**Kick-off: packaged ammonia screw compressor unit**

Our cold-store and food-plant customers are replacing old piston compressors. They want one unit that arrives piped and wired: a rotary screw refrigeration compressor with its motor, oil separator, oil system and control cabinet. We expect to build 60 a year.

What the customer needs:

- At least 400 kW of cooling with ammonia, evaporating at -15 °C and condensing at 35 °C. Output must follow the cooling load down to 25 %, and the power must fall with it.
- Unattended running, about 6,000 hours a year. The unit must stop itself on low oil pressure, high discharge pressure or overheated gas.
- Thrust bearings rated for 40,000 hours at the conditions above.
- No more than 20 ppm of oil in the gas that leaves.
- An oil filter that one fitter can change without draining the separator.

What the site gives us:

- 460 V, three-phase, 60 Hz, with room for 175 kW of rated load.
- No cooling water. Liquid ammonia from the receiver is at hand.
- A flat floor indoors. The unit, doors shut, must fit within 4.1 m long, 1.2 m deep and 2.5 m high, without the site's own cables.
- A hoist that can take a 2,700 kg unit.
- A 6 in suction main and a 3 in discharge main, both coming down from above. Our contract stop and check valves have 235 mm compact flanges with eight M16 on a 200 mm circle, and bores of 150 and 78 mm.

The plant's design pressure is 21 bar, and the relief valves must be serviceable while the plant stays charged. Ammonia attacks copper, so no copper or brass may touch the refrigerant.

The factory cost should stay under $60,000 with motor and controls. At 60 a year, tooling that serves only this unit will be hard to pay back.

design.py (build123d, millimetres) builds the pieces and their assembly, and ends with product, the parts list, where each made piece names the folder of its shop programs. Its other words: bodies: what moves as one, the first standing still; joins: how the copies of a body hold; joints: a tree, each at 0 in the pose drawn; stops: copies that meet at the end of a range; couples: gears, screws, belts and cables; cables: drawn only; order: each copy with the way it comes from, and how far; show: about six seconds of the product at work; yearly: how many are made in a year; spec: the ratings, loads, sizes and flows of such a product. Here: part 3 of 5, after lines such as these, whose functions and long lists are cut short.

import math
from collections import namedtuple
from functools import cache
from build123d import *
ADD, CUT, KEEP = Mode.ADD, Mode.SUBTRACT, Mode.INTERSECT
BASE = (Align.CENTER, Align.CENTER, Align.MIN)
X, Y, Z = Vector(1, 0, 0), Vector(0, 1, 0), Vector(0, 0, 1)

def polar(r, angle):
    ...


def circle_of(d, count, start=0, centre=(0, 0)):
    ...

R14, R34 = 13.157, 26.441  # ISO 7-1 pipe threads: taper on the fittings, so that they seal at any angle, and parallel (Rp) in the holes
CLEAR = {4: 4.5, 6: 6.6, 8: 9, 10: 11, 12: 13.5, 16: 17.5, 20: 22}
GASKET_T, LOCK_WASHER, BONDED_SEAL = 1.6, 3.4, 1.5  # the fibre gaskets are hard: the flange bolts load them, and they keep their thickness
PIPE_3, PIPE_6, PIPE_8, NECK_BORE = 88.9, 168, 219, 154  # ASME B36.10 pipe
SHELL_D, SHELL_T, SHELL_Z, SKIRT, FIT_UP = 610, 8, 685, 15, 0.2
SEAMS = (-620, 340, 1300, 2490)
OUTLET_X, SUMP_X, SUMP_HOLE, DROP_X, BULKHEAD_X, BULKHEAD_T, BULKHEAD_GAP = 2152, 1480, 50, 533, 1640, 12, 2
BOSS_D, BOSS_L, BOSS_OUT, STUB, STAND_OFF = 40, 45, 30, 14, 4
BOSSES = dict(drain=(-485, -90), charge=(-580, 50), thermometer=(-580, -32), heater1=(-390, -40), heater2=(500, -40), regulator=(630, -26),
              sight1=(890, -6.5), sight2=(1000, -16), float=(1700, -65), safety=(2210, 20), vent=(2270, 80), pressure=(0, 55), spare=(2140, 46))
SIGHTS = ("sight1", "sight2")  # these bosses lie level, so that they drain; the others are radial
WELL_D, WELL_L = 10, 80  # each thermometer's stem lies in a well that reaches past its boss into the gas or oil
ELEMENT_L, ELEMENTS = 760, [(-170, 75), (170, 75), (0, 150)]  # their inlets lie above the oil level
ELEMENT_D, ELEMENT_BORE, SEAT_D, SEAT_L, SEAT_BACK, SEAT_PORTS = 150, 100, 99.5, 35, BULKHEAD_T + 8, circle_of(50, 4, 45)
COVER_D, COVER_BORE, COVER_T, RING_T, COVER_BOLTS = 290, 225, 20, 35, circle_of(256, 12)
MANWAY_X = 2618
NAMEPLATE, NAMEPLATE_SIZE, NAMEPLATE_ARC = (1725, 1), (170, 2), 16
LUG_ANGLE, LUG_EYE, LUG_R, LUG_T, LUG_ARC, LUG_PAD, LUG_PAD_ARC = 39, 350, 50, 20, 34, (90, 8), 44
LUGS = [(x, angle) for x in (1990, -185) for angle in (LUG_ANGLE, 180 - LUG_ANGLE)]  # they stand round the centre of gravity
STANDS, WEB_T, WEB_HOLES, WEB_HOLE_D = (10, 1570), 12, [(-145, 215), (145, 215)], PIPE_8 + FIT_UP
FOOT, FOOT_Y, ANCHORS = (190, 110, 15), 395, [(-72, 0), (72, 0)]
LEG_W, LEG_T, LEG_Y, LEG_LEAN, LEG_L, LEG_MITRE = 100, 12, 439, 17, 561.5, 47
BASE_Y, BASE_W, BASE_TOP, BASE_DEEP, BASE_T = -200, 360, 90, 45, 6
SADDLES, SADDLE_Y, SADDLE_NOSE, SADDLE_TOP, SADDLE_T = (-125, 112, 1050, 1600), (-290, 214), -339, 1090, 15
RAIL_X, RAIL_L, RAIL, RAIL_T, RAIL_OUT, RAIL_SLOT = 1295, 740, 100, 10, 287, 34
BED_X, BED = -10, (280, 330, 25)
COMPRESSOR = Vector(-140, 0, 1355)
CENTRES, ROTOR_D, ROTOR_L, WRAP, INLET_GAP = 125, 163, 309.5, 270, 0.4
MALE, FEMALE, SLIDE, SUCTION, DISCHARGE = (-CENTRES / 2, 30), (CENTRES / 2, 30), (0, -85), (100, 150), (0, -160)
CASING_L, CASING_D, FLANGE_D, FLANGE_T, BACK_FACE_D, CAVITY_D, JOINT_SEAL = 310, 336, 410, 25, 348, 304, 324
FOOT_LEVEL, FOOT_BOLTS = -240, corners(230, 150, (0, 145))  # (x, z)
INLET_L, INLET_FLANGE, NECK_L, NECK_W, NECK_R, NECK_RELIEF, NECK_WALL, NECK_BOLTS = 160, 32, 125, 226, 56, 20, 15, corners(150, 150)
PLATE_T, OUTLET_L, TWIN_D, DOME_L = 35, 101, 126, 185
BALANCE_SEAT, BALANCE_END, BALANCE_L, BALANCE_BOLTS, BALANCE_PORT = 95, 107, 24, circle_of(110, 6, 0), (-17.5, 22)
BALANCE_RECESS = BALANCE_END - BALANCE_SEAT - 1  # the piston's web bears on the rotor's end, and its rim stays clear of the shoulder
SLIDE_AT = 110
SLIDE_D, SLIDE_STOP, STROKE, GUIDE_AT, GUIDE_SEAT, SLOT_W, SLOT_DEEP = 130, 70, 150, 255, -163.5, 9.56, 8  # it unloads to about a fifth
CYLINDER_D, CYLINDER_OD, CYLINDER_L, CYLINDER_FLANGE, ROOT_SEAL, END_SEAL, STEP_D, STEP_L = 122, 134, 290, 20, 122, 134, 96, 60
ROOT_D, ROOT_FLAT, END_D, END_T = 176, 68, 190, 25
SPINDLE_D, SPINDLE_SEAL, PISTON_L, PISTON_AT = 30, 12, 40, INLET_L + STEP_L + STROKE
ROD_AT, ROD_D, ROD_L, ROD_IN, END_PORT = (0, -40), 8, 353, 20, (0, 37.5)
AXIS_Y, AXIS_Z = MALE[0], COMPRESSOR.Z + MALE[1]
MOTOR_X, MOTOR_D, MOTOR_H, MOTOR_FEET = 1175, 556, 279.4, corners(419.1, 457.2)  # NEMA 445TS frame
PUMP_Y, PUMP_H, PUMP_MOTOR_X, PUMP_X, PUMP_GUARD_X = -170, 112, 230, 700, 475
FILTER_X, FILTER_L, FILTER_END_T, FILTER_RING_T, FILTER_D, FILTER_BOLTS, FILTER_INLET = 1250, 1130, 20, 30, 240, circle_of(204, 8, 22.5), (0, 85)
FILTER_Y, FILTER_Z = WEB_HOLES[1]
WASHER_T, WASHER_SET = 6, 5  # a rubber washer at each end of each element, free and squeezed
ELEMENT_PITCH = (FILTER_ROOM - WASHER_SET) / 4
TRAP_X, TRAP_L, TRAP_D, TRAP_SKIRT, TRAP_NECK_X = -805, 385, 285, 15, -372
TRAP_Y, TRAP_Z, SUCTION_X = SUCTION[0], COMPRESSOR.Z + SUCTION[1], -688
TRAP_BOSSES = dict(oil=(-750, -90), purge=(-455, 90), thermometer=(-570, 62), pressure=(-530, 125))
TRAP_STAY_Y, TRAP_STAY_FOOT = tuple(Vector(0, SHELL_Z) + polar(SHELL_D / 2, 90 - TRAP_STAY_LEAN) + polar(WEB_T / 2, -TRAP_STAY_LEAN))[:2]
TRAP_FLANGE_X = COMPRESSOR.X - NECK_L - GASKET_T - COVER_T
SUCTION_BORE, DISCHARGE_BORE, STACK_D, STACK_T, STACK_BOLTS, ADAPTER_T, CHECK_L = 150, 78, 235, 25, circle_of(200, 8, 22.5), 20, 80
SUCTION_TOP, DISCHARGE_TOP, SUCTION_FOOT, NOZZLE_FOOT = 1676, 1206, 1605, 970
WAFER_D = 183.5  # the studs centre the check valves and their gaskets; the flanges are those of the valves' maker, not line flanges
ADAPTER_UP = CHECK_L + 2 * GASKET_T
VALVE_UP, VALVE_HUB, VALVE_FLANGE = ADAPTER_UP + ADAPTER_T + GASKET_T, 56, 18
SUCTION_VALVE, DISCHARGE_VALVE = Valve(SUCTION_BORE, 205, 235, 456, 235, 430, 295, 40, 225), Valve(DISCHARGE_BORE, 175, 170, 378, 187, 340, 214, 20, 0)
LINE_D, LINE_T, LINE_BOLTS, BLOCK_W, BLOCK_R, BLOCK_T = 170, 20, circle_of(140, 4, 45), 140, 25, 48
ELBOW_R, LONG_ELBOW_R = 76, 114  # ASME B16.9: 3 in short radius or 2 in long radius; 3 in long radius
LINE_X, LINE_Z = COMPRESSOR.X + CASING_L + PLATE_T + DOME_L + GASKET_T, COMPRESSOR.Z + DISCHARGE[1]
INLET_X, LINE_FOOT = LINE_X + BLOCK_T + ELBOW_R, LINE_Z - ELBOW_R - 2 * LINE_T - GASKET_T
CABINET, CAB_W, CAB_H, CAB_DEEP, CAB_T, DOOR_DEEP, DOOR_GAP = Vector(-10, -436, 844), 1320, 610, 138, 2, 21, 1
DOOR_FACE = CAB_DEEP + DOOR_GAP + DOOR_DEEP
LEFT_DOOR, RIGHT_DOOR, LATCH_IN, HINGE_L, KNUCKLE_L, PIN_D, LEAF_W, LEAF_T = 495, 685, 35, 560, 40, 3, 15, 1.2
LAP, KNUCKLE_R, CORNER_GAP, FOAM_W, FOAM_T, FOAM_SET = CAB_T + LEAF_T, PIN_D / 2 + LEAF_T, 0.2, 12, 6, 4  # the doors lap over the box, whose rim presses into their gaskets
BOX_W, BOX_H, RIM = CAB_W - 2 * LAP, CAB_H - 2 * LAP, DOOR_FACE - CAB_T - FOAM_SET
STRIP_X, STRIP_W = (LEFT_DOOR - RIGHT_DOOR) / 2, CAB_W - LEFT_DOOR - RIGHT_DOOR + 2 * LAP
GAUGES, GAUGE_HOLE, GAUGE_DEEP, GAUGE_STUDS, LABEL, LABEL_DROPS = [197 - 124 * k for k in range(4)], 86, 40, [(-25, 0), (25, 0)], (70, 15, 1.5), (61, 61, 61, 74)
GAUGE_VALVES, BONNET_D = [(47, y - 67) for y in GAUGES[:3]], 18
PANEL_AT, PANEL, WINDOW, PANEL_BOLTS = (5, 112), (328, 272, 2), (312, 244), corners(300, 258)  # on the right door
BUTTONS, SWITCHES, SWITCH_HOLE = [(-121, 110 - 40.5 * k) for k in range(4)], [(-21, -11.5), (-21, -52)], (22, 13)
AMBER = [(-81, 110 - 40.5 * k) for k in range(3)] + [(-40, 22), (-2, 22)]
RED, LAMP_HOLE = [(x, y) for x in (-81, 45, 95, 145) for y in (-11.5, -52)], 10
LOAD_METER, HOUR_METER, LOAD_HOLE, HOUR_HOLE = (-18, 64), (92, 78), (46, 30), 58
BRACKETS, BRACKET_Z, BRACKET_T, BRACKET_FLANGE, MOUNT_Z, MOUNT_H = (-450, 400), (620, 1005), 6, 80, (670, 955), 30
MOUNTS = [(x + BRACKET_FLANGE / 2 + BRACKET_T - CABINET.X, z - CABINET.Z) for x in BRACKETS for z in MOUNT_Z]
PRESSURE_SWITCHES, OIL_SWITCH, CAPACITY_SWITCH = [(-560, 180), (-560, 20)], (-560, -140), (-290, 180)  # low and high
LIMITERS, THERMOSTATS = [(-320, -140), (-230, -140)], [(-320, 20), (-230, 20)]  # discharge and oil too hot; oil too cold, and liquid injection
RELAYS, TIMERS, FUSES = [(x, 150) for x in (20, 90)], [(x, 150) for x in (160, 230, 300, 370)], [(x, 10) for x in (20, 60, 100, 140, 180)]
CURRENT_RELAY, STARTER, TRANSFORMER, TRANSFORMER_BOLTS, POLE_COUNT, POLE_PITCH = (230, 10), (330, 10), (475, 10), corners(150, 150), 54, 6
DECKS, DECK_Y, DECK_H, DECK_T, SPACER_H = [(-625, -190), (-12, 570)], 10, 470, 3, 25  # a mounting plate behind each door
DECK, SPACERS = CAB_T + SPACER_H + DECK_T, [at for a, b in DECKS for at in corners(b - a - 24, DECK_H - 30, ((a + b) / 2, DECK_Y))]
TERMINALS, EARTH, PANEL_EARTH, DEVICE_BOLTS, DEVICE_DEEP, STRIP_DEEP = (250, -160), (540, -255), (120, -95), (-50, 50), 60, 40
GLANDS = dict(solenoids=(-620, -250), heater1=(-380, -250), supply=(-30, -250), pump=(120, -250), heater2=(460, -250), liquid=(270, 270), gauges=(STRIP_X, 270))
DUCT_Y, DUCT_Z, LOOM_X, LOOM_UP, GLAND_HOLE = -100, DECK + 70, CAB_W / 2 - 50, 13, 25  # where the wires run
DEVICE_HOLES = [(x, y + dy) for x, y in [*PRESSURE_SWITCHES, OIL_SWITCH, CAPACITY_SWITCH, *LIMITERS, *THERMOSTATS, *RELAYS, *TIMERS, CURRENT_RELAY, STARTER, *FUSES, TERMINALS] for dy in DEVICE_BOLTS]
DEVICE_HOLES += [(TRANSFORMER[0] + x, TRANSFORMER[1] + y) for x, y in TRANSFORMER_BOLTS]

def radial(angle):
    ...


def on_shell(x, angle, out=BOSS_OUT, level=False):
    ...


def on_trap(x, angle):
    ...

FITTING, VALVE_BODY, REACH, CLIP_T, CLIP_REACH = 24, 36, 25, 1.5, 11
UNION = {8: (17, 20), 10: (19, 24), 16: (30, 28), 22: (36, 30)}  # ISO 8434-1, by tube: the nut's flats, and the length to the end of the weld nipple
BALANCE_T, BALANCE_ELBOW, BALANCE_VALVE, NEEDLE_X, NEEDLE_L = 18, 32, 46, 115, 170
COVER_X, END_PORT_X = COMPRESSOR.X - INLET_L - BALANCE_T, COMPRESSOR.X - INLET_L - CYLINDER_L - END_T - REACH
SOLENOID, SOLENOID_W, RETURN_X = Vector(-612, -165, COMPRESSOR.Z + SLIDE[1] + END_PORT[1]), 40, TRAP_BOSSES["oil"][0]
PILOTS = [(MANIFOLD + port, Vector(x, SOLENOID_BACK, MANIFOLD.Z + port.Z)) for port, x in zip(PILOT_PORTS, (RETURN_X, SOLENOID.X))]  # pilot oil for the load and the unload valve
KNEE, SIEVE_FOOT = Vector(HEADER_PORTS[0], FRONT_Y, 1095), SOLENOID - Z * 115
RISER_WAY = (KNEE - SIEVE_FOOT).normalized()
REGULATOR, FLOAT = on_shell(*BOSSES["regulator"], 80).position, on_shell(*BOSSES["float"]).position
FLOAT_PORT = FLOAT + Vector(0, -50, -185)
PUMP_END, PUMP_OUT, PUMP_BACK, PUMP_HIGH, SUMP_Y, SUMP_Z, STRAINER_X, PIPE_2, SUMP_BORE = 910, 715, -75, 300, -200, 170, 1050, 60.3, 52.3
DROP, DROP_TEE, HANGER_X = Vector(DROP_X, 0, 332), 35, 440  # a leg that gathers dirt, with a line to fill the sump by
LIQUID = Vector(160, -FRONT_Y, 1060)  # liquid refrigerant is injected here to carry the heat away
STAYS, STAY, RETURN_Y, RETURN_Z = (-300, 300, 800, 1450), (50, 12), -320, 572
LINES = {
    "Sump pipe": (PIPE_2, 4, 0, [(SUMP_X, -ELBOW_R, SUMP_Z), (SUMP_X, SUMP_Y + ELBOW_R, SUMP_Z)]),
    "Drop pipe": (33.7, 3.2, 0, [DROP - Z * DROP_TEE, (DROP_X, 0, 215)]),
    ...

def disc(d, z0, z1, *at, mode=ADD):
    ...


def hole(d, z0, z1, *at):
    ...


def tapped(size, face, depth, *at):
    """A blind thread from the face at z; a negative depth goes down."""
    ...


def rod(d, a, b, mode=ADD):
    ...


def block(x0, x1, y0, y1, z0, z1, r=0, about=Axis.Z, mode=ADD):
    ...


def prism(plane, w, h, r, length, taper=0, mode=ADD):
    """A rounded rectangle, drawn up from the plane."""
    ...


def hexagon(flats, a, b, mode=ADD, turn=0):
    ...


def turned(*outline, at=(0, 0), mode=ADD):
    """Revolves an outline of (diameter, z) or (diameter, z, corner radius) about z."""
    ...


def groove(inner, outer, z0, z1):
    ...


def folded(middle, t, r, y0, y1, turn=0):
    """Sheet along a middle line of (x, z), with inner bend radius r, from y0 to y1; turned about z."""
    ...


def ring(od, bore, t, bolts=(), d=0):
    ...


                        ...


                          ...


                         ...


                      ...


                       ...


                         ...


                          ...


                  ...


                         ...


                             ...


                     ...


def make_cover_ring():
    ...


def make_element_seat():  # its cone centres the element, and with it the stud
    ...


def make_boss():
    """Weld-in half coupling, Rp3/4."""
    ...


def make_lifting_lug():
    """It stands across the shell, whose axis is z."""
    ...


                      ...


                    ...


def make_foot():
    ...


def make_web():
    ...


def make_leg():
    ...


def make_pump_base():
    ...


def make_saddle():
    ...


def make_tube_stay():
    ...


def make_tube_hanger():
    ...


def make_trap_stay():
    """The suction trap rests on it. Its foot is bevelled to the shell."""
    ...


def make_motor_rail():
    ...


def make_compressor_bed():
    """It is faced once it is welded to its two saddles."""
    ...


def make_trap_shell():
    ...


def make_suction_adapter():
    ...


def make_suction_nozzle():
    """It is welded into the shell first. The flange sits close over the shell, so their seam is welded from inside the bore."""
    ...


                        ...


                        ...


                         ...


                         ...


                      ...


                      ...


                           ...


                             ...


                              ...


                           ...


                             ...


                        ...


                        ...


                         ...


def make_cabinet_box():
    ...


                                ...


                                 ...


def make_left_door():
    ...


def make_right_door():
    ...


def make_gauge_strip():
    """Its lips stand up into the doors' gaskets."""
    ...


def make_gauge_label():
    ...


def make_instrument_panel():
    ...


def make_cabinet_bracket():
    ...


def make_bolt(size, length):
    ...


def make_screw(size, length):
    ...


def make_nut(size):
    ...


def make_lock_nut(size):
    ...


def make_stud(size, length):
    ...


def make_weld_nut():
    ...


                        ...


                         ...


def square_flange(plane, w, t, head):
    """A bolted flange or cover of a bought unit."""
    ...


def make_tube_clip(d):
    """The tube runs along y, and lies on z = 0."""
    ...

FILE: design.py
def stop_valve_body(v):
    """Globe valve with its companion flange. The flow runs down z through a seat that faces -y."""
    seat, top = 0.8 * v.bore, v.height - 60
    shelf, stem = seat / 2 + 12, Z * v.stem
    with BuildPart() as chamber:
        turned((0, 0), (v.bore, 0), (v.bore, 115), (v.body - 24, 135), (v.body - 24, top - 55), (v.bore, top - 35), (v.bore, v.height), (0, v.height))
        for y0, y1, z0, z1 in ((-6, 6, -shelf, shelf), (-v.body, 6, -shelf - 10, -shelf), (-6, v.body, shelf, shelf + 10)):
            block(-v.body, v.body, y0, y1, v.stem + z0, v.stem + z1, mode=CUT)
        rod(seat, stem - Y * 6, stem + Y * 6)
        rod(seat + 16, stem - Y * 6, stem - Y * (20 + v.lift))
        rod(30, stem - Y * (20 + v.lift), stem - Y * v.body, CUT)
    neck = v.bore + 16
    with BuildPart() as p:
        turned((0, 0), (max(neck + 10, 130), 0), (max(neck + 10, 130), VALVE_HUB), (STACK_D, VALVE_HUB), (STACK_D, VALVE_HUB + VALVE_FLANGE, 4), (neck, VALVE_HUB + VALVE_FLANGE), (neck, 108),
               (v.body, 128, 20), (v.body, top - 45, 30), (neck, top - 15), (neck, top), (v.top, top, 4), (v.top, top + 16), (v.top - 40, top + 36), (neck + 4, top + 40), (neck, v.height), (0, v.height))
        for x, y in circle_of(v.top - 42, 8, 22.5):
            hexagon(20, (x, y, top + 16), (x, y, top + 46))
        rod(v.body - 40, stem, stem - Y * 0.7 * v.body)
        bonnet = Plane(stem - Y * 0.7 * v.body, X, -Y)
        if v.bonnet:
            rod(v.bonnet, bonnet.origin, bonnet.origin - Y * 45)
            for x, y in circle_of(v.bonnet - 40, 8, 22.5):
                hexagon(24, bonnet.from_local_coords((x, y, 45)), bonnet.from_local_coords((x, y, 59)))
        else:
            square_flange(bonnet, v.body - 26, 45, 24)
        rod(0.45 * v.body, stem, stem - Y * (0.7 * v.body + 90))
        rod(50, stem, stem - Y * (v.reach - v.lift - 30))
        add(chamber.part, mode=CUT)
        rod(24, stem - Y * 20, stem - Y * v.reach, CUT)
        hole(CLEAR[16], VALVE_HUB, VALVE_HUB + VALVE_FLANGE, *STACK_BOLTS)
    return p.part


def handwheel(d, spokes, rim):
    with BuildPart() as p:
        turned(*[(at, side * rim / 2, 0.45 * rim) for at, side in ((d, -1), (d, 1), (d - 2 * rim, 1), (d - 2 * rim, -1))])
        disc(0.17 * d, -0.6 * rim, 0.6 * rim)
        for k in range(spokes):
            rod(0.55 * rim, polar(0.05 * d, 90 + 360 * k / spokes), polar((d - rim) / 2, 90 + 360 * k / spokes))
    return p.part


def stop_valve_wheel(v):
    """Disc, stem and handwheel, drawn open; z runs out along the stem from the pipe's axis."""
    with BuildPart() as p:
        disc(0.8 * v.bore + 12, 6 + v.lift, 20 + v.lift)
        disc(24, 6 + v.lift, v.reach)
        hexagon(26, Z * (v.reach - 5), Z * (v.reach + 14))
        add(Pos(Z * (v.reach - 12)) * handwheel(v.wheel, 6, 0.07 * v.wheel))
    return p.part


def wafer(bore, waist):
    """A check valve, drawn open."""
    with BuildPart() as p:
        turned((bore, 0), (WAFER_D, 0), (WAFER_D, 6), (waist, 9), (waist, CHECK_L - 9), (WAFER_D, CHECK_L - 6), (WAFER_D, CHECK_L), (bore, CHECK_L))
    return p.part


def make_suction_valve(): return stop_valve_body(SUCTION_VALVE)
def make_discharge_valve(): return stop_valve_body(DISCHARGE_VALVE)
def make_discharge_wheel(): return stop_valve_wheel(DISCHARGE_VALVE)
def make_suction_check(): return wafer(SUCTION_BORE, 176)
def make_discharge_check(): return wafer(DISCHARGE_BORE, 150)


CHAIN_RIM, CHAIN_GROOVE = (250, 300, 36), (276, 20)  # bore, outside and width; floor and width

def make_suction_wheel():
    """A chain wheel, because it sits too high for a hand. Ribs in its groove catch the chain's links."""
    (bore, od, w), (floor, gap), at = CHAIN_RIM, CHAIN_GROOVE, SUCTION_VALVE.reach - 12
    with BuildPart() as p:
        add(stop_valve_wheel(SUCTION_VALVE))
        turned((bore, at - w / 2), (od, at - w / 2), (od, at + w / 2), (bore, at + w / 2))
        groove(floor, od + 2, at - gap / 2, at + gap / 2)
        with Locations(Z * at), PolarLocations(floor / 2, 24):
            Box(8, 4, gap + 2)
    return p.part


WELL = Vector(ELBOW_R + 65, 0, -30)


def elbow(d, r=ELBOW_R):
    """It starts along x and ends downward."""
    return Solid.revolve(Face(Wire.make_circle(d / 2, Plane((0, 0, 0), -Z, X))), 90, Axis(-Z * r, Y))


def make_inlet_elbow(): return elbow(PIPE_3, LONG_ELBOW_R) - elbow(DISCHARGE_BORE, LONG_ELBOW_R)  # it throws the gas and oil at the far head, clear of the sump
def make_sump_elbow(): return elbow(PIPE_2) - elbow(SUMP_BORE)


def make_discharge_elbow():
    port = Vector(ELBOW_R - 18, 0, -27)
    with BuildPart() as p:
        add(elbow(PIPE_3))
        rod(BOSS_D, WELL, WELL - X * 80)  # thermometer outlet
        rod(BOSS_D, port, port - Y * 52)  # plugged gauge port
        hexagon(24, port, port - Y * 62)
        add(elbow(DISCHARGE_BORE), mode=CUT)
        rod(R34, WELL, WELL - X * 20, CUT)
        rod(WELL_D + 6, WELL, WELL - X * WELL_L, CUT)
    return p.part


def pervious(od, bore, length):
    with BuildPart() as p:
        add(ring(od, bore, length))
        with Locations(Z * length / 2), PolarLocations(od / 4, 3):
            Box(od / 2 + 2, 4, length - 50, mode=CUT)
    return p.part

def make_separator_element():
    with BuildPart() as p:
        add(pervious(ELEMENT_D, ELEMENT_BORE, ELEMENT_L))
        for z in (SEAT_L + 15, ELEMENT_L - 3):  # spiders centre it on the stud
            disc(22, z, z + 3)
            with Locations(Z * z), PolarLocations(ELEMENT_BORE / 3, 3, 60):
                Box(ELEMENT_BORE / 2, 8, 3, align=BASE)
        hole(12.5, 0, ELEMENT_L)
    return p.part


def make_filter_element(): return pervious(136, 38.4, ELEMENT_PITCH - WASHER_SET)  # they slide on the core tube, and the cover clamps the row
def make_element_seal(): return ring(70, 38.4, WASHER_T)


SCREEN_X = TRAP_X - RING_T - GASKET_T


def make_trap_screen():
    length = TRAP_NECK_X - SCREEN_X
    with BuildPart() as p:
        add(pervious(PIPE_6, 146, length))
        add(ring(COVER_BORE - 1, 0, 8))
        turned((146, length), (NECK_BORE - 0.5, length), (NECK_BORE - 0.5, length + 15), (146, length + 15))
    return p.part


def stub(way=Z, size=R34, out=12, flats=True):
    """A taper pipe thread that goes in against way. It seals in the thread, with two turns in hand under the hexagon."""
    rod(size, way * (-STUB if size == R34 else -12), way * out)
    if flats:
        hexagon(32 if size == R34 else 19, way * STAND_OFF, way * (STAND_OFF + 8))


def union(face, way, d):
    """A cone seat with its nut and O-ring weld nipple. The nipple is welded to its tube at the bench, and the line is flushed; all three are drawn as one"""
    flats, length = UNION[d]
    rod(d, face, face + way * length)
    rod(flats - 7, face, face + way * 3)
    hexagon(flats, face + way * 3, face + way * (length - 8), turn=30)
    rod(BORES[d], face, face + way * length, CUT)


BORES = {d: d - 2 * wall for d, wall, *_ in LINES.values()}


def fitting(size, body, tube, *ports, cap=None):
    """A forged body on a threaded stub, with a full-bore union for the tube at each port."""
    centre = Z * REACH
    with BuildPart() as p:
        stub(Z, size, REACH, False)
        prism(Plane(centre - Z * body / 2), body, body, 3, body)
        if cap:
            hexagon(26, centre, centre + cap * 0.5)
            rod(22, centre, centre + cap)
        rod(8, centre + Z * 3, -Z * STUB, CUT)
        for way in ports:
            union(centre + way * body / 2, way, tube)
            rod(BORES[tube], centre, centre + way * body / 2, CUT)
    return p.part


def make_oil_elbow(): return fitting(R14, FITTING, 10, X)
def make_oil_tee(): return fitting(R14, FITTING, 16, X, -X)
def make_bearing_elbow(): return fitting(R14, FITTING, 16, X)
def make_liquid_elbow(): return fitting(R14, FITTING, 22, X)
def make_return_valve(): return fitting(R34, VALVE_BODY, 10, Z, Y, cap=-X * 60)
def make_purge_valve(): return fitting(R34, VALVE_BODY, 8, Z, cap=X * 70)
def make_manifold_cock(): return fitting(R14, FITTING, None, cap=Z * 40)
def make_filter_cock(): return fitting(R14, FITTING, None, cap=Z * 60)


def make_balance_elbow():
    centre, outlet = Z * REACH, Vector(BALANCE_ELBOW, 0, REACH)
    with BuildPart() as p:
        stub(flats=False)
        turned((0, STAND_OFF), (48, STAND_OFF), (48, 2 * REACH, 16), (0, 2 * REACH))
        rod(36, centre, outlet)
        rod(BORES[22], centre, outlet, CUT)
        hole(14, -STUB, REACH + 4)
    return p.part


def make_balance_valve():
    """It sets the oil pressure on the balance piston. Its bolted bonnet and capped stem stand up along y."""
    centre = Z * 30
    with BuildPart() as p:
        stub(Z, R14)
        block(-18, 18, -18, 18, 12, BALANCE_VALVE, 5)
        union(Z * BALANCE_VALVE, Z, 22)
        for d, low, high in ((28, 0, 42), (58, 42, 56), (26, 56, 68), (18, 68, 86)):
            rod(d, centre + Y * low, centre + Y * high)
        for x, z in circle_of(44, 4, 45):
            hexagon(10, centre + Vector(x, 56, z), centre + Vector(x, 61, z))
        hole(8, -12, BALANCE_VALVE)
    return p.part


def make_header_valve():
    """Angle valve. Its outlet points down y, and its stem's cap up."""
    centre = Z * 35
    with BuildPart() as p:
        stub(out=35)
        hexagon(36, centre - Y * 22, centre + Y * 14)
        rod(28, centre, centre - Y * 44)
        rod(20, centre, centre + Y * 24)
        hexagon(24, centre + Y * 20, centre + Y * 34)
    return p.part


STREET = Vector(-VALVE_BODY, 0, REACH)


def make_street_elbow():
    with BuildPart() as p:
        add(fitting(R34, VALVE_BODY, None))
        rod(VALVE_BODY - 1, STREET, STREET + X * VALVE_BODY / 2)
        rod(R34, STREET, STREET + X * 20, CUT)
        rod(8, STREET, Z * REACH, CUT)
    return p.part


def make_charging_valve():
    """It screws into the street elbow about its own length."""
    with BuildPart() as p:
        stub(out=60)
        hexagon(34, Z * 50, Z * 110)
        turned((0, 110), (26, 110), (26, 204, 6), (0, 204))
    return p.part


GAUGE_NOSE = 26


def make_gauge_fitting():  # no valve lies between the vessel and the cut-outs
    with BuildPart() as p:
        stub()
        hexagon(12, Z * 12, Z * GAUGE_NOSE)
        hole(3, -STUB, GAUGE_NOSE - 4)
    return p.part


def make_drain_valve():
    centre = Z * 65
    with BuildPart() as p:
        stub(out=40)
        hexagon(38, Z * 30, Z * 95)
        for d, x in ((40, 45), (28, 85), (10, 135)):
            rod(d, centre, centre - X * x)
        add(Plane(centre - X * 130, z_dir=X) * handwheel(86, 4, 10))
    return p.part


def make_needle_valve():
    with BuildPart() as p:
        rod(26, (0, 0, 0), X * NEEDLE_L)
        for x in (0, 60, 140):
            hexagon(32, X * x, X * (x + 30))
        rod(24, (110, 0, -55), (110, 0, 22))
        rod(7, (0, 0, 0), X * NEEDLE_L, CUT)
    return p.part


def make_solenoid_valves():
    """Pilot-operated, with a junction box in front. The unload valve, at the origin over its strainer, lets oil into the cylinder; the load valve drains it."""
    back, work, drain, foot = Y * SOLENOID_W / 2, X * (END_PORT_X - SOLENOID.X), X * (RETURN_X - SOLENOID.X), SIEVE_FOOT - SOLENOID
    with BuildPart() as p:
        rod(32, (0, 0, 0), drain)
        for at, (_, pilot), top in zip((drain, Vector()), PILOTS, (114, 102)):
            turned((0, -22), (52, -22, 12), (52, 18), (38, 22), (38, 64), (62, 64), (62, top, 18), (0, top), at=(at.X, 0))  # body, bonnet and coil
            hexagon(40, at - X * (24 if at.X else 42), at + X * 42, turn=30)
            hexagon(40, at + Z * 20, at + Z * 62)
            rod(20, at + Z * 80, (-114, -45, 80))  # conduit
            union(at + back + Z * (pilot.Z - SOLENOID.Z), Y, 10)
        rod(8, drain + Z * 38, drain + Vector(-62, 0, 38))  # stem for opening by hand
        block(-141, -87, -73, -35, 16, 120, 5, Axis.Y)
        block(-142, -86, -75, -73, 15, 121, 6, Axis.Y)
        turned((0, -20), (32, -20), (32, -36), (68, -36), (68, -52), (56, -52), (56, foot.Z - 10, 16), (0, foot.Z - 10))  # strainer
        for z, d, reach in ((-85, 46, 52), (-44, 20, 50)):  # its cover, and the speed needle
            rod(d, Z * z, (reach, 0, z))
            hexagon(0.7 * d + 8, (reach, 0, z), (reach + 14, 0, z))
        rod(26, foot, foot + RISER_WAY * REACH)
        union(foot + RISER_WAY * REACH, RISER_WAY, 16)
        rod(7, foot + RISER_WAY * REACH, foot - RISER_WAY * 3, CUT)
        hole(8, foot.Z - 4, 4)
        rod(7, X * 2, work - X * 4, CUT)
        for at in (work, drain):
            union(at + back, Y, 10)
            rod(6, at, at + back, CUT)
    return p.part


def make_liquid_valves():
    """Stop valve, strainer, solenoid and thermostatic expansion valve in one body, with the outlet at the origin."""
    with BuildPart() as p:
        block(0, 180, -22, 22, -22, 22, 6, Axis.X)
        rod(22, X * 180, X * 210)
        for x, d, top in ((25, 44, 70), (70, 44, 110), (115, 32, 45), (155, 28, 80)):
            disc(d - 2, 0, top, (x, 0))
        rod(17, (0, 0, 0), X * 210, CUT)
    return p.part


def make_rod_gland():  # screwed in from the inside, where a socket reaches it; its O-ring needs no taking up
    with BuildPart() as p:
        stub(Z, R14)
        hole(ROD_D + 0.05, -12, 12)
    return p.part


def make_dome_plug():
    with BuildPart() as p:
        stub(Z, R14)
    return p.part


def make_shell_plug():
    with BuildPart() as p:
        stub()
    return p.part


def make_oil_regulator():
    centre = Z * 50
    with BuildPart() as p:
        stub(out=30)
        rod(60, centre + X * 35, centre - X * 60)
        hexagon(65, centre + X * 5, centre + X * 25)
        rod(36, centre, centre - X * 130)
        rod(35, centre + X * 35, centre, CUT)
    return p.part


def make_float_trap():
    way, port = radial(BOSSES["float"][1]), FLOAT_PORT - FLOAT
    with BuildPart() as p:
        stub(way, out=70)
        turned((0, -215), (96, -215, 20), (96, -110), (120, -110), (120, -90), (96, -90), (96, -55, 25), (0, -55), at=(0, 5))
        hexagon(41, way * 18, way * 38)  # union
        rod(22, port, port + Y * 20)
        union(port, -Y, 10)
        rod(7, port, port + Y * 40, CUT)
    return p.part


def make_safety_valves():
    """Two relief valves on a change-over valve."""
    way = radial(BOSSES["safety"][1])
    knee = way * 45
    with BuildPart() as p:
        stub(way, out=55)
        rod(44, knee - X * 70, knee + X * 95)
        rod(26, knee, knee - X * 150)
        for x in (-40, 70):
            turned((0, 0), (40, 0), (40, 30), (80, 32), (80, 62), (58, 66), (58, 100), (76, 104), (76, 128), (56, 134), (60, 205, 8), (34, 215), (40, 305), (0, 305), at=knee + X * x)
    return p.part


def make_sight_glass():
    with BuildPart() as p:
        stub(out=45)
        hexagon(55, Z * 42, Z * 70)
        hole(32, 62, 70)
    return p.part


def make_oil_heater():
    with BuildPart() as p:
        stub(out=20)
        disc(16, -200, 0)
        disc(60, 15, 70)
    return p.part


def make_vent_plug():
    with BuildPart() as p:
        stub()
        turned((0, 12), (50, 12), (50, 36, 10), (0, 36))
    return p.part


def thermometer(way, dial, face):
    """Every-angle type: the stem comes out along way, the dial lies at dial and looks along face."""
    with BuildPart() as p:
        stub(way, out=22)
        rod(WELL_D, (0, 0, 0), way * -WELL_L)
        rod(14, way * 14, dial - face * 10)
        rod(74, dial - face * 18, dial)
        rod(66, dial - face * 3, dial, CUT)
    return p.part


THERMOMETERS = dict(suction=(radial(TRAP_BOSSES["thermometer"][1]), Vector(-77, -60, 6), -Y), discharge=(X, Vector(65, -25, -10), -Y),
                    oil=(radial(BOSSES["thermometer"][1]), Vector(-80, -110, 42), -X))


def make_suction_thermometer(): return thermometer(*THERMOMETERS["suction"])
def make_discharge_thermometer(): return thermometer(*THERMOMETERS["discharge"])
def make_oil_thermometer(): return thermometer(*THERMOMETERS["oil"])


def make_dial(d):
    with BuildPart() as p:
        disc(d, 0, 1)
        with Locations(Z), PolarLocations(0.42 * d, 10, -45, 300):
            Box(0.1 * d, 1, 0.6, mode=CUT)
    return p.part


def make_pointer(d):
    with BuildPart() as p:
        with BuildSketch():
            Polygon(*[polar(r * d, a) for r, a in ((0.38, 35), (0.12, 200), (0.12, 230))], align=None)
            Circle(d / 22)
        extrude(amount=1)
    return p.part


def clip_in(cut_out, deep, panel):
    """The body of a panel unit behind z = 0, with two barbs that catch behind the panel."""
    w = cut_out if isinstance(cut_out, int) else cut_out[0]
    disc(w - 0.3, -deep, 0) if isinstance(cut_out, int) else prism(Plane.XY, w - 0.3, cut_out[1] - 0.3, 0, -deep)
    with BuildSketch(Plane.XZ) as barbs:
        Polygon((w / 2 - 1, -panel), (w / 2 + 0.5, -panel), (w / 2 - 1, -panel - 9), align=None)
        mirror(about=Plane.YZ)
    extrude(barbs.sketch, 1.5, both=True)


def gauge(bezel, high, dial):
    """Flush case, with two studs for a U-clamp."""
    with BuildPart() as p:
        turned((0, 0), (bezel, 0), (bezel - 2, high, 3), (dial, high), (dial, 7), (0, 7))
        disc(GAUGE_HOLE - 0.3, -GAUGE_DEEP, 0)
        disc(4, -GAUGE_DEEP - 14, -GAUGE_DEEP, *GAUGE_STUDS)
        disc(R14, -GAUGE_DEEP - 18, -GAUGE_DEEP)
    return p.part


def make_gauge(): return gauge(96, 12, 86)
def make_oil_gauge(): return gauge(110, 16, 90)


def make_gauge_clamp():
    side, back = GAUGE_HOLE / 2 + 4, -GAUGE_DEEP - 3
    with BuildPart() as p:
        folded([(-side, -CAB_T), (-side, back), (side, back), (side, -CAB_T)], 2, 2, -12, 12)
        hole(15, back - 1, back + 1)
        hole(CLEAR[4], back - 1, back + 1, *GAUGE_STUDS)
    return p.part


def make_gauge_valve():
    """Its bonnet and capped stem stand out through the strip. The line comes in at the back, and goes up to the gauge."""
    with BuildPart() as p:
        turned((0, -44), (12, -44), (12, -CAB_T), (BONNET_D, -CAB_T), (BONNET_D, 10), (13, 10), (13, 14), (17, 14), (17, 38, 3), (0, 38))
        block(-12, 12, -12, 12, -32, -CAB_T, 3)
        rod(12, (0, 0, -20), (0, 24, -20))
    return p.part


def make_valve_nut():
    with BuildPart() as p:
        hexagon(22, (0, 0, 0), Z * 5, turn=30)
        hole(BONNET_D, 0, 5)
    return p.part


def make_lamp():
    with BuildPart() as p:
        turned((0, 0), (13, 0), (12, 8, 4), (0, 8))
        clip_in(LAMP_HOLE, 30, PANEL[2])
    return p.part


def make_switch():
    with BuildPart() as p:
        prism(Plane.XY, 27, 16, 1.5, 2)
        with BuildSketch(Plane.XZ):
            Polygon((-9, 2), (9, 2), (9, 8), (0, 4.5), (-9, 4), align=None)
        extrude(amount=5, both=True)
        clip_in(SWITCH_HOLE, 22, PANEL[2])
    return p.part


def make_load_meter():
    with BuildPart() as p:
        prism(Plane.XY, 54, 38, 4, 10, 5)
        prism(Plane((0, 4, 10)), 44, 20, 2, -2, mode=CUT)
        clip_in(LOAD_HOLE, 35, PANEL[2])
    return p.part


def make_hour_meter():
    with BuildPart() as p:
        prism(Plane.XY, 74, 74, 6, 6)
        hole(66, 3, 6)
        clip_in(HOUR_HOLE, 40, PANEL[2])
    return p.part


def make_hour_dial():
    with BuildPart() as p:
        disc(66, 0, 1)
        prism(Plane((0, 2)), 42, 13, 2, 1, mode=CUT)  # the counter's window
    return p.part


def device(w, h, deep=DEVICE_DEEP):
    """A control on a mounting plate, with its terminals in front."""
    with BuildPart() as p:
        prism(Plane.XY, 24, 116, 4, 3)
        prism(Plane.XY, w, h, 4, deep)
        hole(CLEAR[4], 0, 3, *[(0, y) for y in DEVICE_BOLTS])
    return p.part


def make_pressure_switch(): return device(100, 76)
def make_thermostat(): return device(60, 80)
def make_relay(): return device(55, 70)
def make_pump_starter(): return device(80, 76)
def make_fuse_holder(): return device(30, 70)
def make_terminal_strip(): return device(POLE_COUNT * POLE_PITCH + 8, 50, STRIP_DEEP)


def make_transformer():
    with BuildPart() as p:
        prism(Plane.XY, 170, 170, 6, 3)
        disc(160, 0, 75)
        block(-20, 20, -95, -60, 0, DEVICE_DEEP)
        hole(CLEAR[4], 0, 3, *TRANSFORMER_BOLTS)
    return p.part


def make_spacer():
    with BuildPart() as p:
        disc(22, 0, 3)
        disc(14, 0, SPACER_H)
        tapped(6, SPACER_H, -12)
    return p.part


def make_door_gasket(door):
    w, h = (size - 2 * CAB_T - 2 for size in (door, CAB_H))
    with BuildPart() as p:
        prism(Plane.XY, w, h, 0, -FOAM_T)
        prism(Plane.XY, w - 2 * FOAM_W, h - 2 * FOAM_W, 0, -FOAM_T, mode=CUT)
    return p.part


def make_cable_gland():
    with BuildPart() as p:
        hexagon(30, (0, 0, 0), Z * 18)
        clip_in(GLAND_HOLE, 12, CAB_T)
        hole(17, -12, 18)
    return p.part


def make_loom_clamp():
    with BuildPart() as p:
        prism(Plane.XY, 30, 30, 3, 3)
        rod(24, (0, -6, LOOM_UP), (0, 6, LOOM_UP))
        rod(20, (0, -6, LOOM_UP), (0, 6, LOOM_UP), CUT)
    return p.part


def make_isolator():
    with BuildPart() as p:
        disc(40, 0, MOUNT_H)
        disc(8, -23, MOUNT_H + 23)
    return p.part


def hinge_half(bore):
    """Of a continuous hinge, whose knuckles lie in the step behind the door's edge; the pin runs along z."""
    with BuildPart() as p:
        block(-KNUCKLE_R, LEAF_T - KNUCKLE_R, PIN_D, LEAF_W, -HINGE_L / 2, HINGE_L / 2)
        for z in range(-HINGE_L // 2, HINGE_L // 2, 2 * KNUCKLE_L):
            disc(2 * KNUCKLE_R, z + 0.1, z + KNUCKLE_L - 0.1)
            block(-KNUCKLE_R, LEAF_T - KNUCKLE_R, 0, PIN_D, z + 0.1, z + KNUCKLE_L - 0.1)
        hole(bore, -HINGE_L / 2, HINGE_L / 2)
    return p.part


def make_hinge_leaf(): return hinge_half(PIN_D + 0.1)
def make_hinge_butt(): return hinge_half(PIN_D).rotate(Axis.X, 180)  # the fixed leaf, which is crimped on the pin
def make_hinge_pin(): return make_stud(PIN_D, HINGE_L)


CAM_Z = DOOR_DEEP + DOOR_GAP + CAB_T


def make_latch_body():
    with BuildPart() as p:
        turned((10.1, -16), (19, -16), (19, 0), (40, 0), (38, 6), (22, 14), (10.1, 14))
    return p.part


def make_latch_nut():
    with BuildPart() as p:
        hexagon(25, -Z * CAB_T, -Z * 8)
        hole(19, -8, 0)
    return p.part


def make_latch_handle():
    with BuildPart() as p:
        disc(10, -CAM_Z - 3, 20)
        disc(18, -CAM_Z, -16)
        disc(20, 14, 28)
        block(-40, 40, -6, 6, 26, 38, 5, Axis.Y)
    return p.part


def make_latch_cam():
    """Its flanks are ramps, which draw the door onto its gasket."""
    with BuildPart() as p:
        with BuildSketch(Plane.YZ.offset(-12)):
            with Locations((0, -CAM_Z - 3)):
                Polygon((-12, 0), (12, 0), (12, 0.5), (4, 3), (-4, 3), (-12, 0.5), align=None)
        extrude(amount=55)
        disc(20, -CAM_Z - 3, -CAM_Z)
        hole(10, -CAM_Z - 3, 0)
    return p.part


# Places

FLIP = Rot(180, 0, 0)

def along(x, y=0, z=0, way=X):
    return Plane((x, y, z), Y, way).location


def inside(z, at=(0, 0)):
    return along(*COMPRESSOR) * Pos(*at, z)


def spread(place, points, z=0, turn=Rot(0, 0, 0)):
    return [place * Pos(*at, z) * turn for at in points]


def start(name):
    return Pos(LINES[name][3][0])


def boss(name):
    return on_shell(*BOSSES[name], level=name in SIGHTS)


TRAP, FILTER = along(TRAP_X, TRAP_Y, TRAP_Z), along(FILTER_X, FILTER_Y, FILTER_Z)
COVERS = [along(MANWAY_X, 0, SHELL_Z), along(TRAP_X, TRAP_Y, TRAP_Z, -X)]
BULKHEAD, FILTER_FACE = along(BULKHEAD_X + BULKHEAD_T, 0, SHELL_Z - BULKHEAD_GAP / 2), FILTER * Pos(Z * (FILTER_L + FILTER_RING_T))
STACKS = [Pos(SUCTION_X, TRAP_Y, SUCTION_TOP), Pos(OUTLET_X, 0, DISCHARGE_TOP)]
STACK_JOINTS = (0, ADAPTER_UP - GASKET_T, VALVE_UP - GASKET_T)

STEMS = [Plane(s.position + Z * (VALVE_UP + v.stem), X, -Y).location for s, v in zip(STACKS, (SUCTION_VALVE, DISCHARGE_VALVE))]
DOME_AT, END_AT = CASING_L + PLATE_T, -INLET_L - CYLINDER_L - END_T
NOSE, BALANCE = inside(DOME_AT + DOME_L, MALE), inside(-INLET_L, MALE) * FLIP
BALANCE_FACE = inside(INLET_GAP - BALANCE_END + BALANCE_RECESS - BALANCE_L, MALE)
GUIDE, FEET = inside(GUIDE_AT, (0, GUIDE_SEAT)) * Rot(90, 0, 0), [Pos(COMPRESSOR.X + z, x, SADDLE_TOP) * FLIP for x, z in FOOT_BOLTS]
PISTON, END_PLATE, LINE_TOP = inside(SLIDE_AT - PISTON_AT - PISTON_L, SLIDE), inside(END_AT, SLIDE), Pos(INLET_X, 0, LINE_FOOT + LINE_T)
MOTOR_BOLTS, PUMP_AXIS = Pos(MOTOR_X, AXIS_Y, AXIS_Z - MOTOR_H), along(410, PUMP_Y, BASE_TOP + PUMP_H)
CAB = Plane(CABINET, X, -Y).location
DOORS = [CAB * Pos((LEFT_DOOR - CAB_W) / 2, 0, DOOR_FACE), CAB * Pos((CAB_W - RIGHT_DOOR) / 2, 0, DOOR_FACE)]
LATCHES = [DOORS[0] * Pos(X * (LEFT_DOOR / 2 - LATCH_IN)), DOORS[1] * Pos(X * (LATCH_IN - RIGHT_DOOR / 2)) * Rot(0, 0, 180)]
HINGES = [CAB * Plane((side * (BOX_W / 2 + KNUCKLE_R), 0, CAB_DEEP - 2), side * X, -side * Y).location for side in (-1, 1)]
PANEL_FACE, STRIP = DOORS[1] * Pos(*PANEL_AT, PANEL[2]), CAB * Pos(STRIP_X, 0, CAB_DEEP)
GAUGE_FACES, INDICATOR = spread(STRIP, [(0, y) for y in GAUGES]), Pos((END_PLATE * Pos(ROD_AT)).position)
CLIPS = [*[(10, Plane((x + STAY[1] / 2, RETURN_Y + 5, RETURN_Z), Z, -Y).location) for x in STAYS],  # by the tube's size
         (22, Plane((SADDLES[1] + SADDLE_T / 2, SADDLE_Y[1], LIQUID.Z), -Z, Y).location), (22, Plane((HANGER_X + STAY[1] / 2, 0, DROP.Z + 11), Y, -Z).location)]
EARTHS = [CAB * Pos(*EARTH, CAB_T), CAB * Pos(*EARTH, DOOR_FACE - CAB_T) * FLIP, along(BRACKETS[1] + BRACKET_T, -350, 640), PANEL_FACE * Pos(*PANEL_EARTH, -PANEL[2]) * FLIP]  # box, door, frame and panel
GAUGE_TAPS = [on_trap(*TRAP_BOSSES["pressure"]), boss("pressure")]
CLAMPS = [CAB * Pos(LOOM_X, -120, CAB_T), CAB * Pos(LOOM_X, 60, DOOR_FACE - CAB_T) * FLIP]
WELLS = dict(suction=on_trap(*TRAP_BOSSES["thermometer"]).position, discharge=Vector(LINE_X + BLOCK_T, 0, LINE_Z) + WELL, oil=boss("thermometer").position)
DIALS = [Plane(WELLS[k] + dial - face * 3, Z.cross(face), face).location for k, (_, dial, face) in THERMOMETERS.items()]

if __name__ == "__main__":
    assembly = Compound(children=[
        *[Pos(x, y) * make_foot() for x in STANDS for y in (-FOOT_Y, FOOT_Y)],  # Foot
        *[along(x - WEB_T / 2) * make_web() for x in STANDS],  # Web
        *[Pos(X * x) * Rot(0, 0, a) * Pos(0, -LEG_Y, FOOT[2]) * Rot(-LEG_LEAN, 0, 0) * make_leg() for x in STANDS for a in (0, 180)],  # Leg
        Pos(STANDS[0] + WEB_T / 2, BASE_Y, BASE_TOP) * make_pump_base(),  # Pump base-1
        along(SEAMS[0], 0, SHELL_Z) * make_left_course(),  # Left course-1
        along(SEAMS[1], 0, SHELL_Z) * make_middle_course(),  # Middle course-1
        along(SEAMS[2], 0, SHELL_Z) * make_right_course(),  # Right course-1
        along(SEAMS[0], 0, SHELL_Z, -X) * make_left_head(),  # Left head-1
        along(SEAMS[3], 0, SHELL_Z) * make_right_head(),  # Right head-1
        BULKHEAD * Pos(Z * -BULKHEAD_T) * make_bulkhead(),  # Bulkhead-1
        *[at * make_element_seat() for at in spread(BULKHEAD, ELEMENTS)],  # Element seat
        *[at * make_separator_element() for at in spread(BULKHEAD, ELEMENTS)],  # Separator element
        *[at * make_element_retainer() for at in spread(BULKHEAD, ELEMENTS, ELEMENT_L)],  # Element retainer
        *[at * make_stud(12, 800) for at in spread(BULKHEAD, ELEMENTS, 800 + SEAT_L - 18)],  # Element stud
        *[at * make_bonded_seal() for at in [*spread(BULKHEAD, ELEMENTS, ELEMENT_L + 6), GUIDE]],  # Bonded seal
        *[at * make_lock_nut(12) for at in spread(BULKHEAD, ELEMENTS, ELEMENT_L + 6 + BONDED_SEAL)],  # Element nut
        *[at * make_cover_ring() for at in COVERS],  # Cover ring
        *[at * Pos(Z * RING_T) * make_cover_gasket() for at in COVERS],  # Cover gasket
        *[at * Pos(Z * (RING_T + GASKET_T)) * make_cover() for at in COVERS],  # Cover
        *[at * make_bolt(12, 40) for c in COVERS for at in spread(c, COVER_BOLTS, RING_T + GASKET_T + COVER_T)],  # Cover bolt
        *[at * make_boss() for at in [*map(boss, BOSSES), *[on_trap(*b) for b in TRAP_BOSSES.values()]]],  # Boss
        Pos(INLET_X, 0, NOZZLE_FOOT) * make_inlet_nozzle(),  # Inlet nozzle-1
        Pos(INLET_X - LONG_ELBOW_R, 0, NOZZLE_FOOT - LONG_ELBOW_R) * FLIP * make_inlet_elbow(),  # Inlet elbow-1
        Pos(OUTLET_X, 0, NOZZLE_FOOT) * make_outlet_nozzle(),  # Outlet nozzle-1
        *[along(x, 0, SHELL_Z) * Rot(0, 0, 180 - LUG_PAD_ARC / 2 - angle) * make_lug_pad() for x, angle in LUGS],  # Lug pad
        *[along(x - LUG_T / 2, 0, SHELL_Z) * Rot(0, 0, 90 - angle) * make_lifting_lug() for x, angle in LUGS],  # Lifting lug
        along(NAMEPLATE[0], 0, SHELL_Z) * Rot(0, 0, 180 - NAMEPLATE_ARC / 2 - NAMEPLATE[1]) * make_nameplate(),  # Nameplate-1
        *[along(x, 0, SHELL_Z) * make_saddle() for x in SADDLES],  # Saddle
        *[Pos(RAIL_X, AXIS_Y, SADDLE_TOP + RAIL_T) * Rot(0, 0, a) * Pos(Y * RAIL_OUT) * FLIP * make_motor_rail() for a in (180, 0)],  # Motor rail
        Pos(BED_X, 0, SADDLE_TOP) * make_compressor_bed(),  # Compressor bed-1
        *[along(x, 0, SHELL_Z) * make_cabinet_bracket() for x in BRACKETS],  # Cabinet bracket
        *[along(x, 0, SHELL_Z) * make_tube_stay() for x in STAYS],  # Tube stay
        along(HANGER_X, 0, SHELL_Z) * make_tube_hanger(),  # Tube hanger-1
        Plane(Y * TRAP_STAY_Y, X, -Y).location * make_trap_stay(),  # Trap stay-1
        *[at * make_tube_clip(d) for d, at in CLIPS if d == 10],  # Small clip
        *[at * make_tube_clip(d) for d, at in CLIPS if d == 22],  # Large clip
        *[at * Pos(d / 2 + CLIP_REACH, 0, CLIP_T) * make_bolt(6, 10) for d, at in CLIPS],  # Clip bolt
        boss("drain") * make_drain_valve(),  # Drain valve-1
        boss("charge") * make_street_elbow(),  # Street elbow-1
        boss("charge") * Pos(STREET) * Rot(0, -90, 0) * make_charging_valve(),  # Charging valve-1
        *[at * make_gauge_fitting() for at in GAUGE_TAPS],  # Gauge fitting
        *[boss(name) * make_oil_heater() for name in ("heater1", "heater2")],  # Oil heater
        *[boss(name) * make_sight_glass() for name in SIGHTS],  # Sight glass
        boss("regulator") * make_oil_regulator(),  # Oil regulator-1
        boss("vent") * make_vent_plug(),  # Vent plug-1
        boss("spare") * make_shell_plug(),  # Shell plug-1
        Pos(FLOAT) * make_float_trap(),  # Float trap-1
        Pos(boss("safety").position) * make_safety_valves(),  # Safety valves-1
        Pos(WELLS["suction"]) * make_suction_thermometer(),  # Suction thermometer-1
        Pos(WELLS["discharge"]) * make_discharge_thermometer(),  # Discharge thermometer-1
        Pos(WELLS["oil"]) * make_oil_thermometer(),  # Oil thermometer-1
        *[at * make_dial(66) for at in DIALS],  # Thermometer dial
        *[at * Pos(Z) * make_pointer(66) for at in DIALS],  # Thermometer pointer

        *[at * make_isolator() for at in spread(CAB, MOUNTS, -MOUNT_H)],  # Isolator
        *[at * make_lock_nut(8) for at in spread(CAB, MOUNTS, -MOUNT_H - BRACKET_T, FLIP) + spread(CAB, MOUNTS, CAB_T)],  # Isolator nut
        CAB * make_cabinet_box(),  # Cabinet box-1
        STRIP * make_gauge_strip(),  # Gauge strip-1
        *[at * make_gauge() for at in GAUGE_FACES[:3]],  # Gauge
        *[at * Pos(Z * 7) * make_dial(86) for at in GAUGE_FACES[:3]],  # Gauge dial
        *[at * Pos(Z * 8) * make_pointer(86) for at in GAUGE_FACES[:3]],  # Gauge pointer
        GAUGE_FACES[3] * make_oil_gauge(),  # Oil gauge-1
        GAUGE_FACES[3] * Pos(Z * 7) * make_dial(90),  # Oil gauge dial-1
        GAUGE_FACES[3] * Pos(Z * 8) * make_pointer(90),  # Oil gauge pointer-1
        *[at * make_gauge_clamp() for at in GAUGE_FACES],  # Gauge clamp
        *[at * make_lock_nut(4) for face in GAUGE_FACES for at in spread(face, GAUGE_STUDS, -GAUGE_DEEP - 4, FLIP)],  # Gauge nut
        *[at * Pos(Y * -drop) * make_gauge_label() for at, drop in zip(GAUGE_FACES, LABEL_DROPS)],  # Gauge label
        *[at * make_gauge_valve() for at in spread(STRIP, GAUGE_VALVES)],  # Gauge valve
        *[at * make_valve_nut() for at in spread(STRIP, GAUGE_VALVES)],  # Valve nut
        *[at * make_spacer() for at in spread(CAB, SPACERS, CAB_T)],  # Spacer
        CAB * Pos(Z * (DECK - DECK_T)) * make_left_mounting_plate(),  # Left mounting plate-1
        CAB * Pos(Z * (DECK - DECK_T)) * make_right_mounting_plate(),  # Right mounting plate-1
        *[at * make_bolt(6, 10) for at in spread(CAB, SPACERS, DECK)],  # Plate bolt
        *[at * make_pressure_switch() for at in spread(CAB, PRESSURE_SWITCHES, DECK)],  # Pressure switch
        *[at * make_thermostat() for at in spread(CAB, THERMOSTATS, DECK)],  # Thermostat
        CAB * Pos(*OIL_SWITCH, DECK) * make_pressure_switch(),  # Oil switch-1
        CAB * Pos(*CAPACITY_SWITCH, DECK) * make_pressure_switch(),  # Capacity switch-1
        *[at * make_thermostat() for at in spread(CAB, LIMITERS, DECK)],  # Temperature limiter
        *[at * make_relay() for at in spread(CAB, RELAYS, DECK)],  # Relay
        *[at * make_relay() for at in spread(CAB, TIMERS, DECK)],  # Timer
        CAB * Pos(*CURRENT_RELAY, DECK) * make_relay(),  # Current relay-1
        CAB * Pos(*STARTER, DECK) * make_pump_starter(),  # Pump starter-1
        CAB * Pos(*TRANSFORMER, DECK) * make_transformer(),  # Transformer-1
        *[at * make_fuse_holder() for at in spread(CAB, FUSES, DECK)],  # Fuse holder
        CAB * Pos(*TERMINALS, DECK) * make_terminal_strip(),  # Terminal strip-1
        *[at * make_screw(4, 8) for at in spread(CAB, DEVICE_HOLES, DECK + 3)],  # Device screw
        *[at * make_cable_gland() for at in spread(CAB, GLANDS.values(), turn=FLIP)],  # Cable gland
        CAB * Pos(EARTH) * FLIP * make_bolt(6, 12),  # Earth bolt-1
        *[at * Pos(Z * 16) * make_stud(6, 16) for at in EARTHS[1:]],  # Earth stud
        *[at * make_earth_washer() for at in EARTHS],  # Earth washer
        *[at * Pos(Z * 0.7) * make_nut(6) for at in EARTHS],  # Earth nut
        *[at * make_loom_clamp() for at in CLAMPS],  # Loom clamp

        TRAP * make_trap_shell(),  # Trap shell-1
        TRAP * Pos(Z * TRAP_L) * make_trap_head(),  # Trap head-1
        along(TRAP_NECK_X, TRAP_Y, TRAP_Z) * make_trap_neck(),  # Trap neck-1
        along(TRAP_FLANGE_X, TRAP_Y, TRAP_Z) * make_trap_flange(),  # Trap flange-1

        *[at * make_bolt(16, 45) for at in spread(along(TRAP_FLANGE_X, TRAP_Y, TRAP_Z), NECK_BOLTS, turn=FLIP)],  # Trap bolt
        along(SCREEN_X, TRAP_Y, TRAP_Z) * make_trap_screen(),  # Trap screen-1
        on_trap(*TRAP_BOSSES["oil"]) * make_return_valve(),  # Return valve-1
        on_trap(*TRAP_BOSSES["purge"]) * make_purge_valve(),  # Purge valve-1
        Pos(SUCTION_X, TRAP_Y, SUCTION_FOOT) * make_suction_nozzle(),  # Suction nozzle-1
        STACKS[0] * Pos(Z * -STACK_T) * make_suction_flange(),  # Suction flange-1

        STACKS[1] * Pos(Z * -STACK_T) * make_discharge_flange(),  # Discharge flange-1
        inside(-NECK_L - GASKET_T, SUCTION) * make_neck_gasket(),  # Neck gasket-1
        *[STACKS[0] * Pos(Z * z) * make_suction_gasket() for z in STACK_JOINTS],  # Suction gasket
        *[STACKS[1] * Pos(Z * z) * make_discharge_gasket() for z in STACK_JOINTS],  # Discharge gasket
        inside(DOME_AT + DOME_L, DISCHARGE) * make_block_gasket(),  # Block gasket-1
        LINE_TOP * make_line_gasket(),  # Line gasket-1
        STACKS[0] * Pos(Z * GASKET_T) * make_suction_check(),  # Suction check valve-1
        STACKS[1] * Pos(Z * GASKET_T) * make_discharge_check(),  # Discharge check valve-1
        STACKS[0] * Pos(Z * ADAPTER_UP) * make_suction_adapter(),  # Suction adapter-1
        STACKS[1] * Pos(Z * ADAPTER_UP) * make_discharge_adapter(),  # Discharge adapter-1
        STACKS[0] * Pos(Z * VALVE_UP) * make_suction_valve(),  # Suction valve-1
        STACKS[1] * Pos(Z * VALVE_UP) * make_discharge_valve(),  # Discharge valve-1
        STEMS[0] * make_suction_wheel(),  # Suction wheel-1
        STEMS[1] * make_discharge_wheel(),  # Discharge wheel-1
        *[at * make_stud(16, 220) for s in STACKS for at in spread(s, STACK_BOLTS, 198)],  # Stack stud
        *[at * make_nut(16) for s in STACKS for at in spread(s, STACK_BOLTS, VALVE_UP + VALVE_HUB + VALVE_FLANGE)],  # Stack nut
        along(LINE_X, 0, LINE_Z) * make_block_flange(),  # Block flange-1
        *[at * make_stud(12, 85) for at in spread(inside(DOME_AT + DOME_L, DISCHARGE), LINE_BOLTS, 65)],  # Block stud
        *[at * make_nut(12) for at in spread(along(LINE_X, 0, LINE_Z), LINE_BOLTS, BLOCK_T)],  # Block nut
        Pos(LINE_X + BLOCK_T, 0, LINE_Z) * make_discharge_elbow(),  # Discharge elbow-1
        LINE_TOP * Pos(Z * -LINE_T) * make_line_flange(),  # Line flange-1
        LINE_TOP * Pos(Z * GASKET_T) * make_elbow_flange(),  # Elbow flange-1
        *[at * make_bolt(12, 40) for at in spread(LINE_TOP, LINE_BOLTS, -LINE_T, FLIP)],  # Line bolt

        *[at * make_hinge_butt() for at in HINGES],  # Hinge butt
        *[at * make_hinge_leaf() for at in HINGES],  # Hinge leaf
        *[at * Pos(Z * HINGE_L / 2) * make_hinge_pin() for at in HINGES],  # Hinge pin
        DOORS[0] * make_left_door(),  # Left door-1
        DOORS[1] * make_right_door(),  # Right door-1
        DOORS[0] * Pos(Z * -CAB_T) * make_door_gasket(LEFT_DOOR),  # Left door gasket-1
        DOORS[1] * Pos(Z * -CAB_T) * make_door_gasket(RIGHT_DOOR),  # Right door gasket-1
        *[at * make_latch_body() for at in LATCHES],  # Latch body
        *[at * make_latch_nut() for at in LATCHES],  # Latch nut
        *[at * make_latch_handle() for at in LATCHES],  # Latch handle
        *[at * make_latch_cam() for at in LATCHES],  # Latch cam
        PANEL_FACE * Pos(Z * -PANEL[2]) * make_instrument_panel(),  # Instrument panel-1
        *[at * make_screw(4, 10) for at in spread(PANEL_FACE, PANEL_BOLTS)],  # Panel screw
        *[at * make_weld_nut() for at in spread(PANEL_FACE, PANEL_BOLTS, -PANEL[2] - CAB_T, FLIP)],  # Panel nut
        *[at * make_switch() for at in spread(PANEL_FACE, BUTTONS)],  # Push switch
        *[at * make_switch() for at in spread(PANEL_FACE, SWITCHES)],  # Switch
        *[at * make_lamp() for at in spread(PANEL_FACE, AMBER)],  # Amber lamp
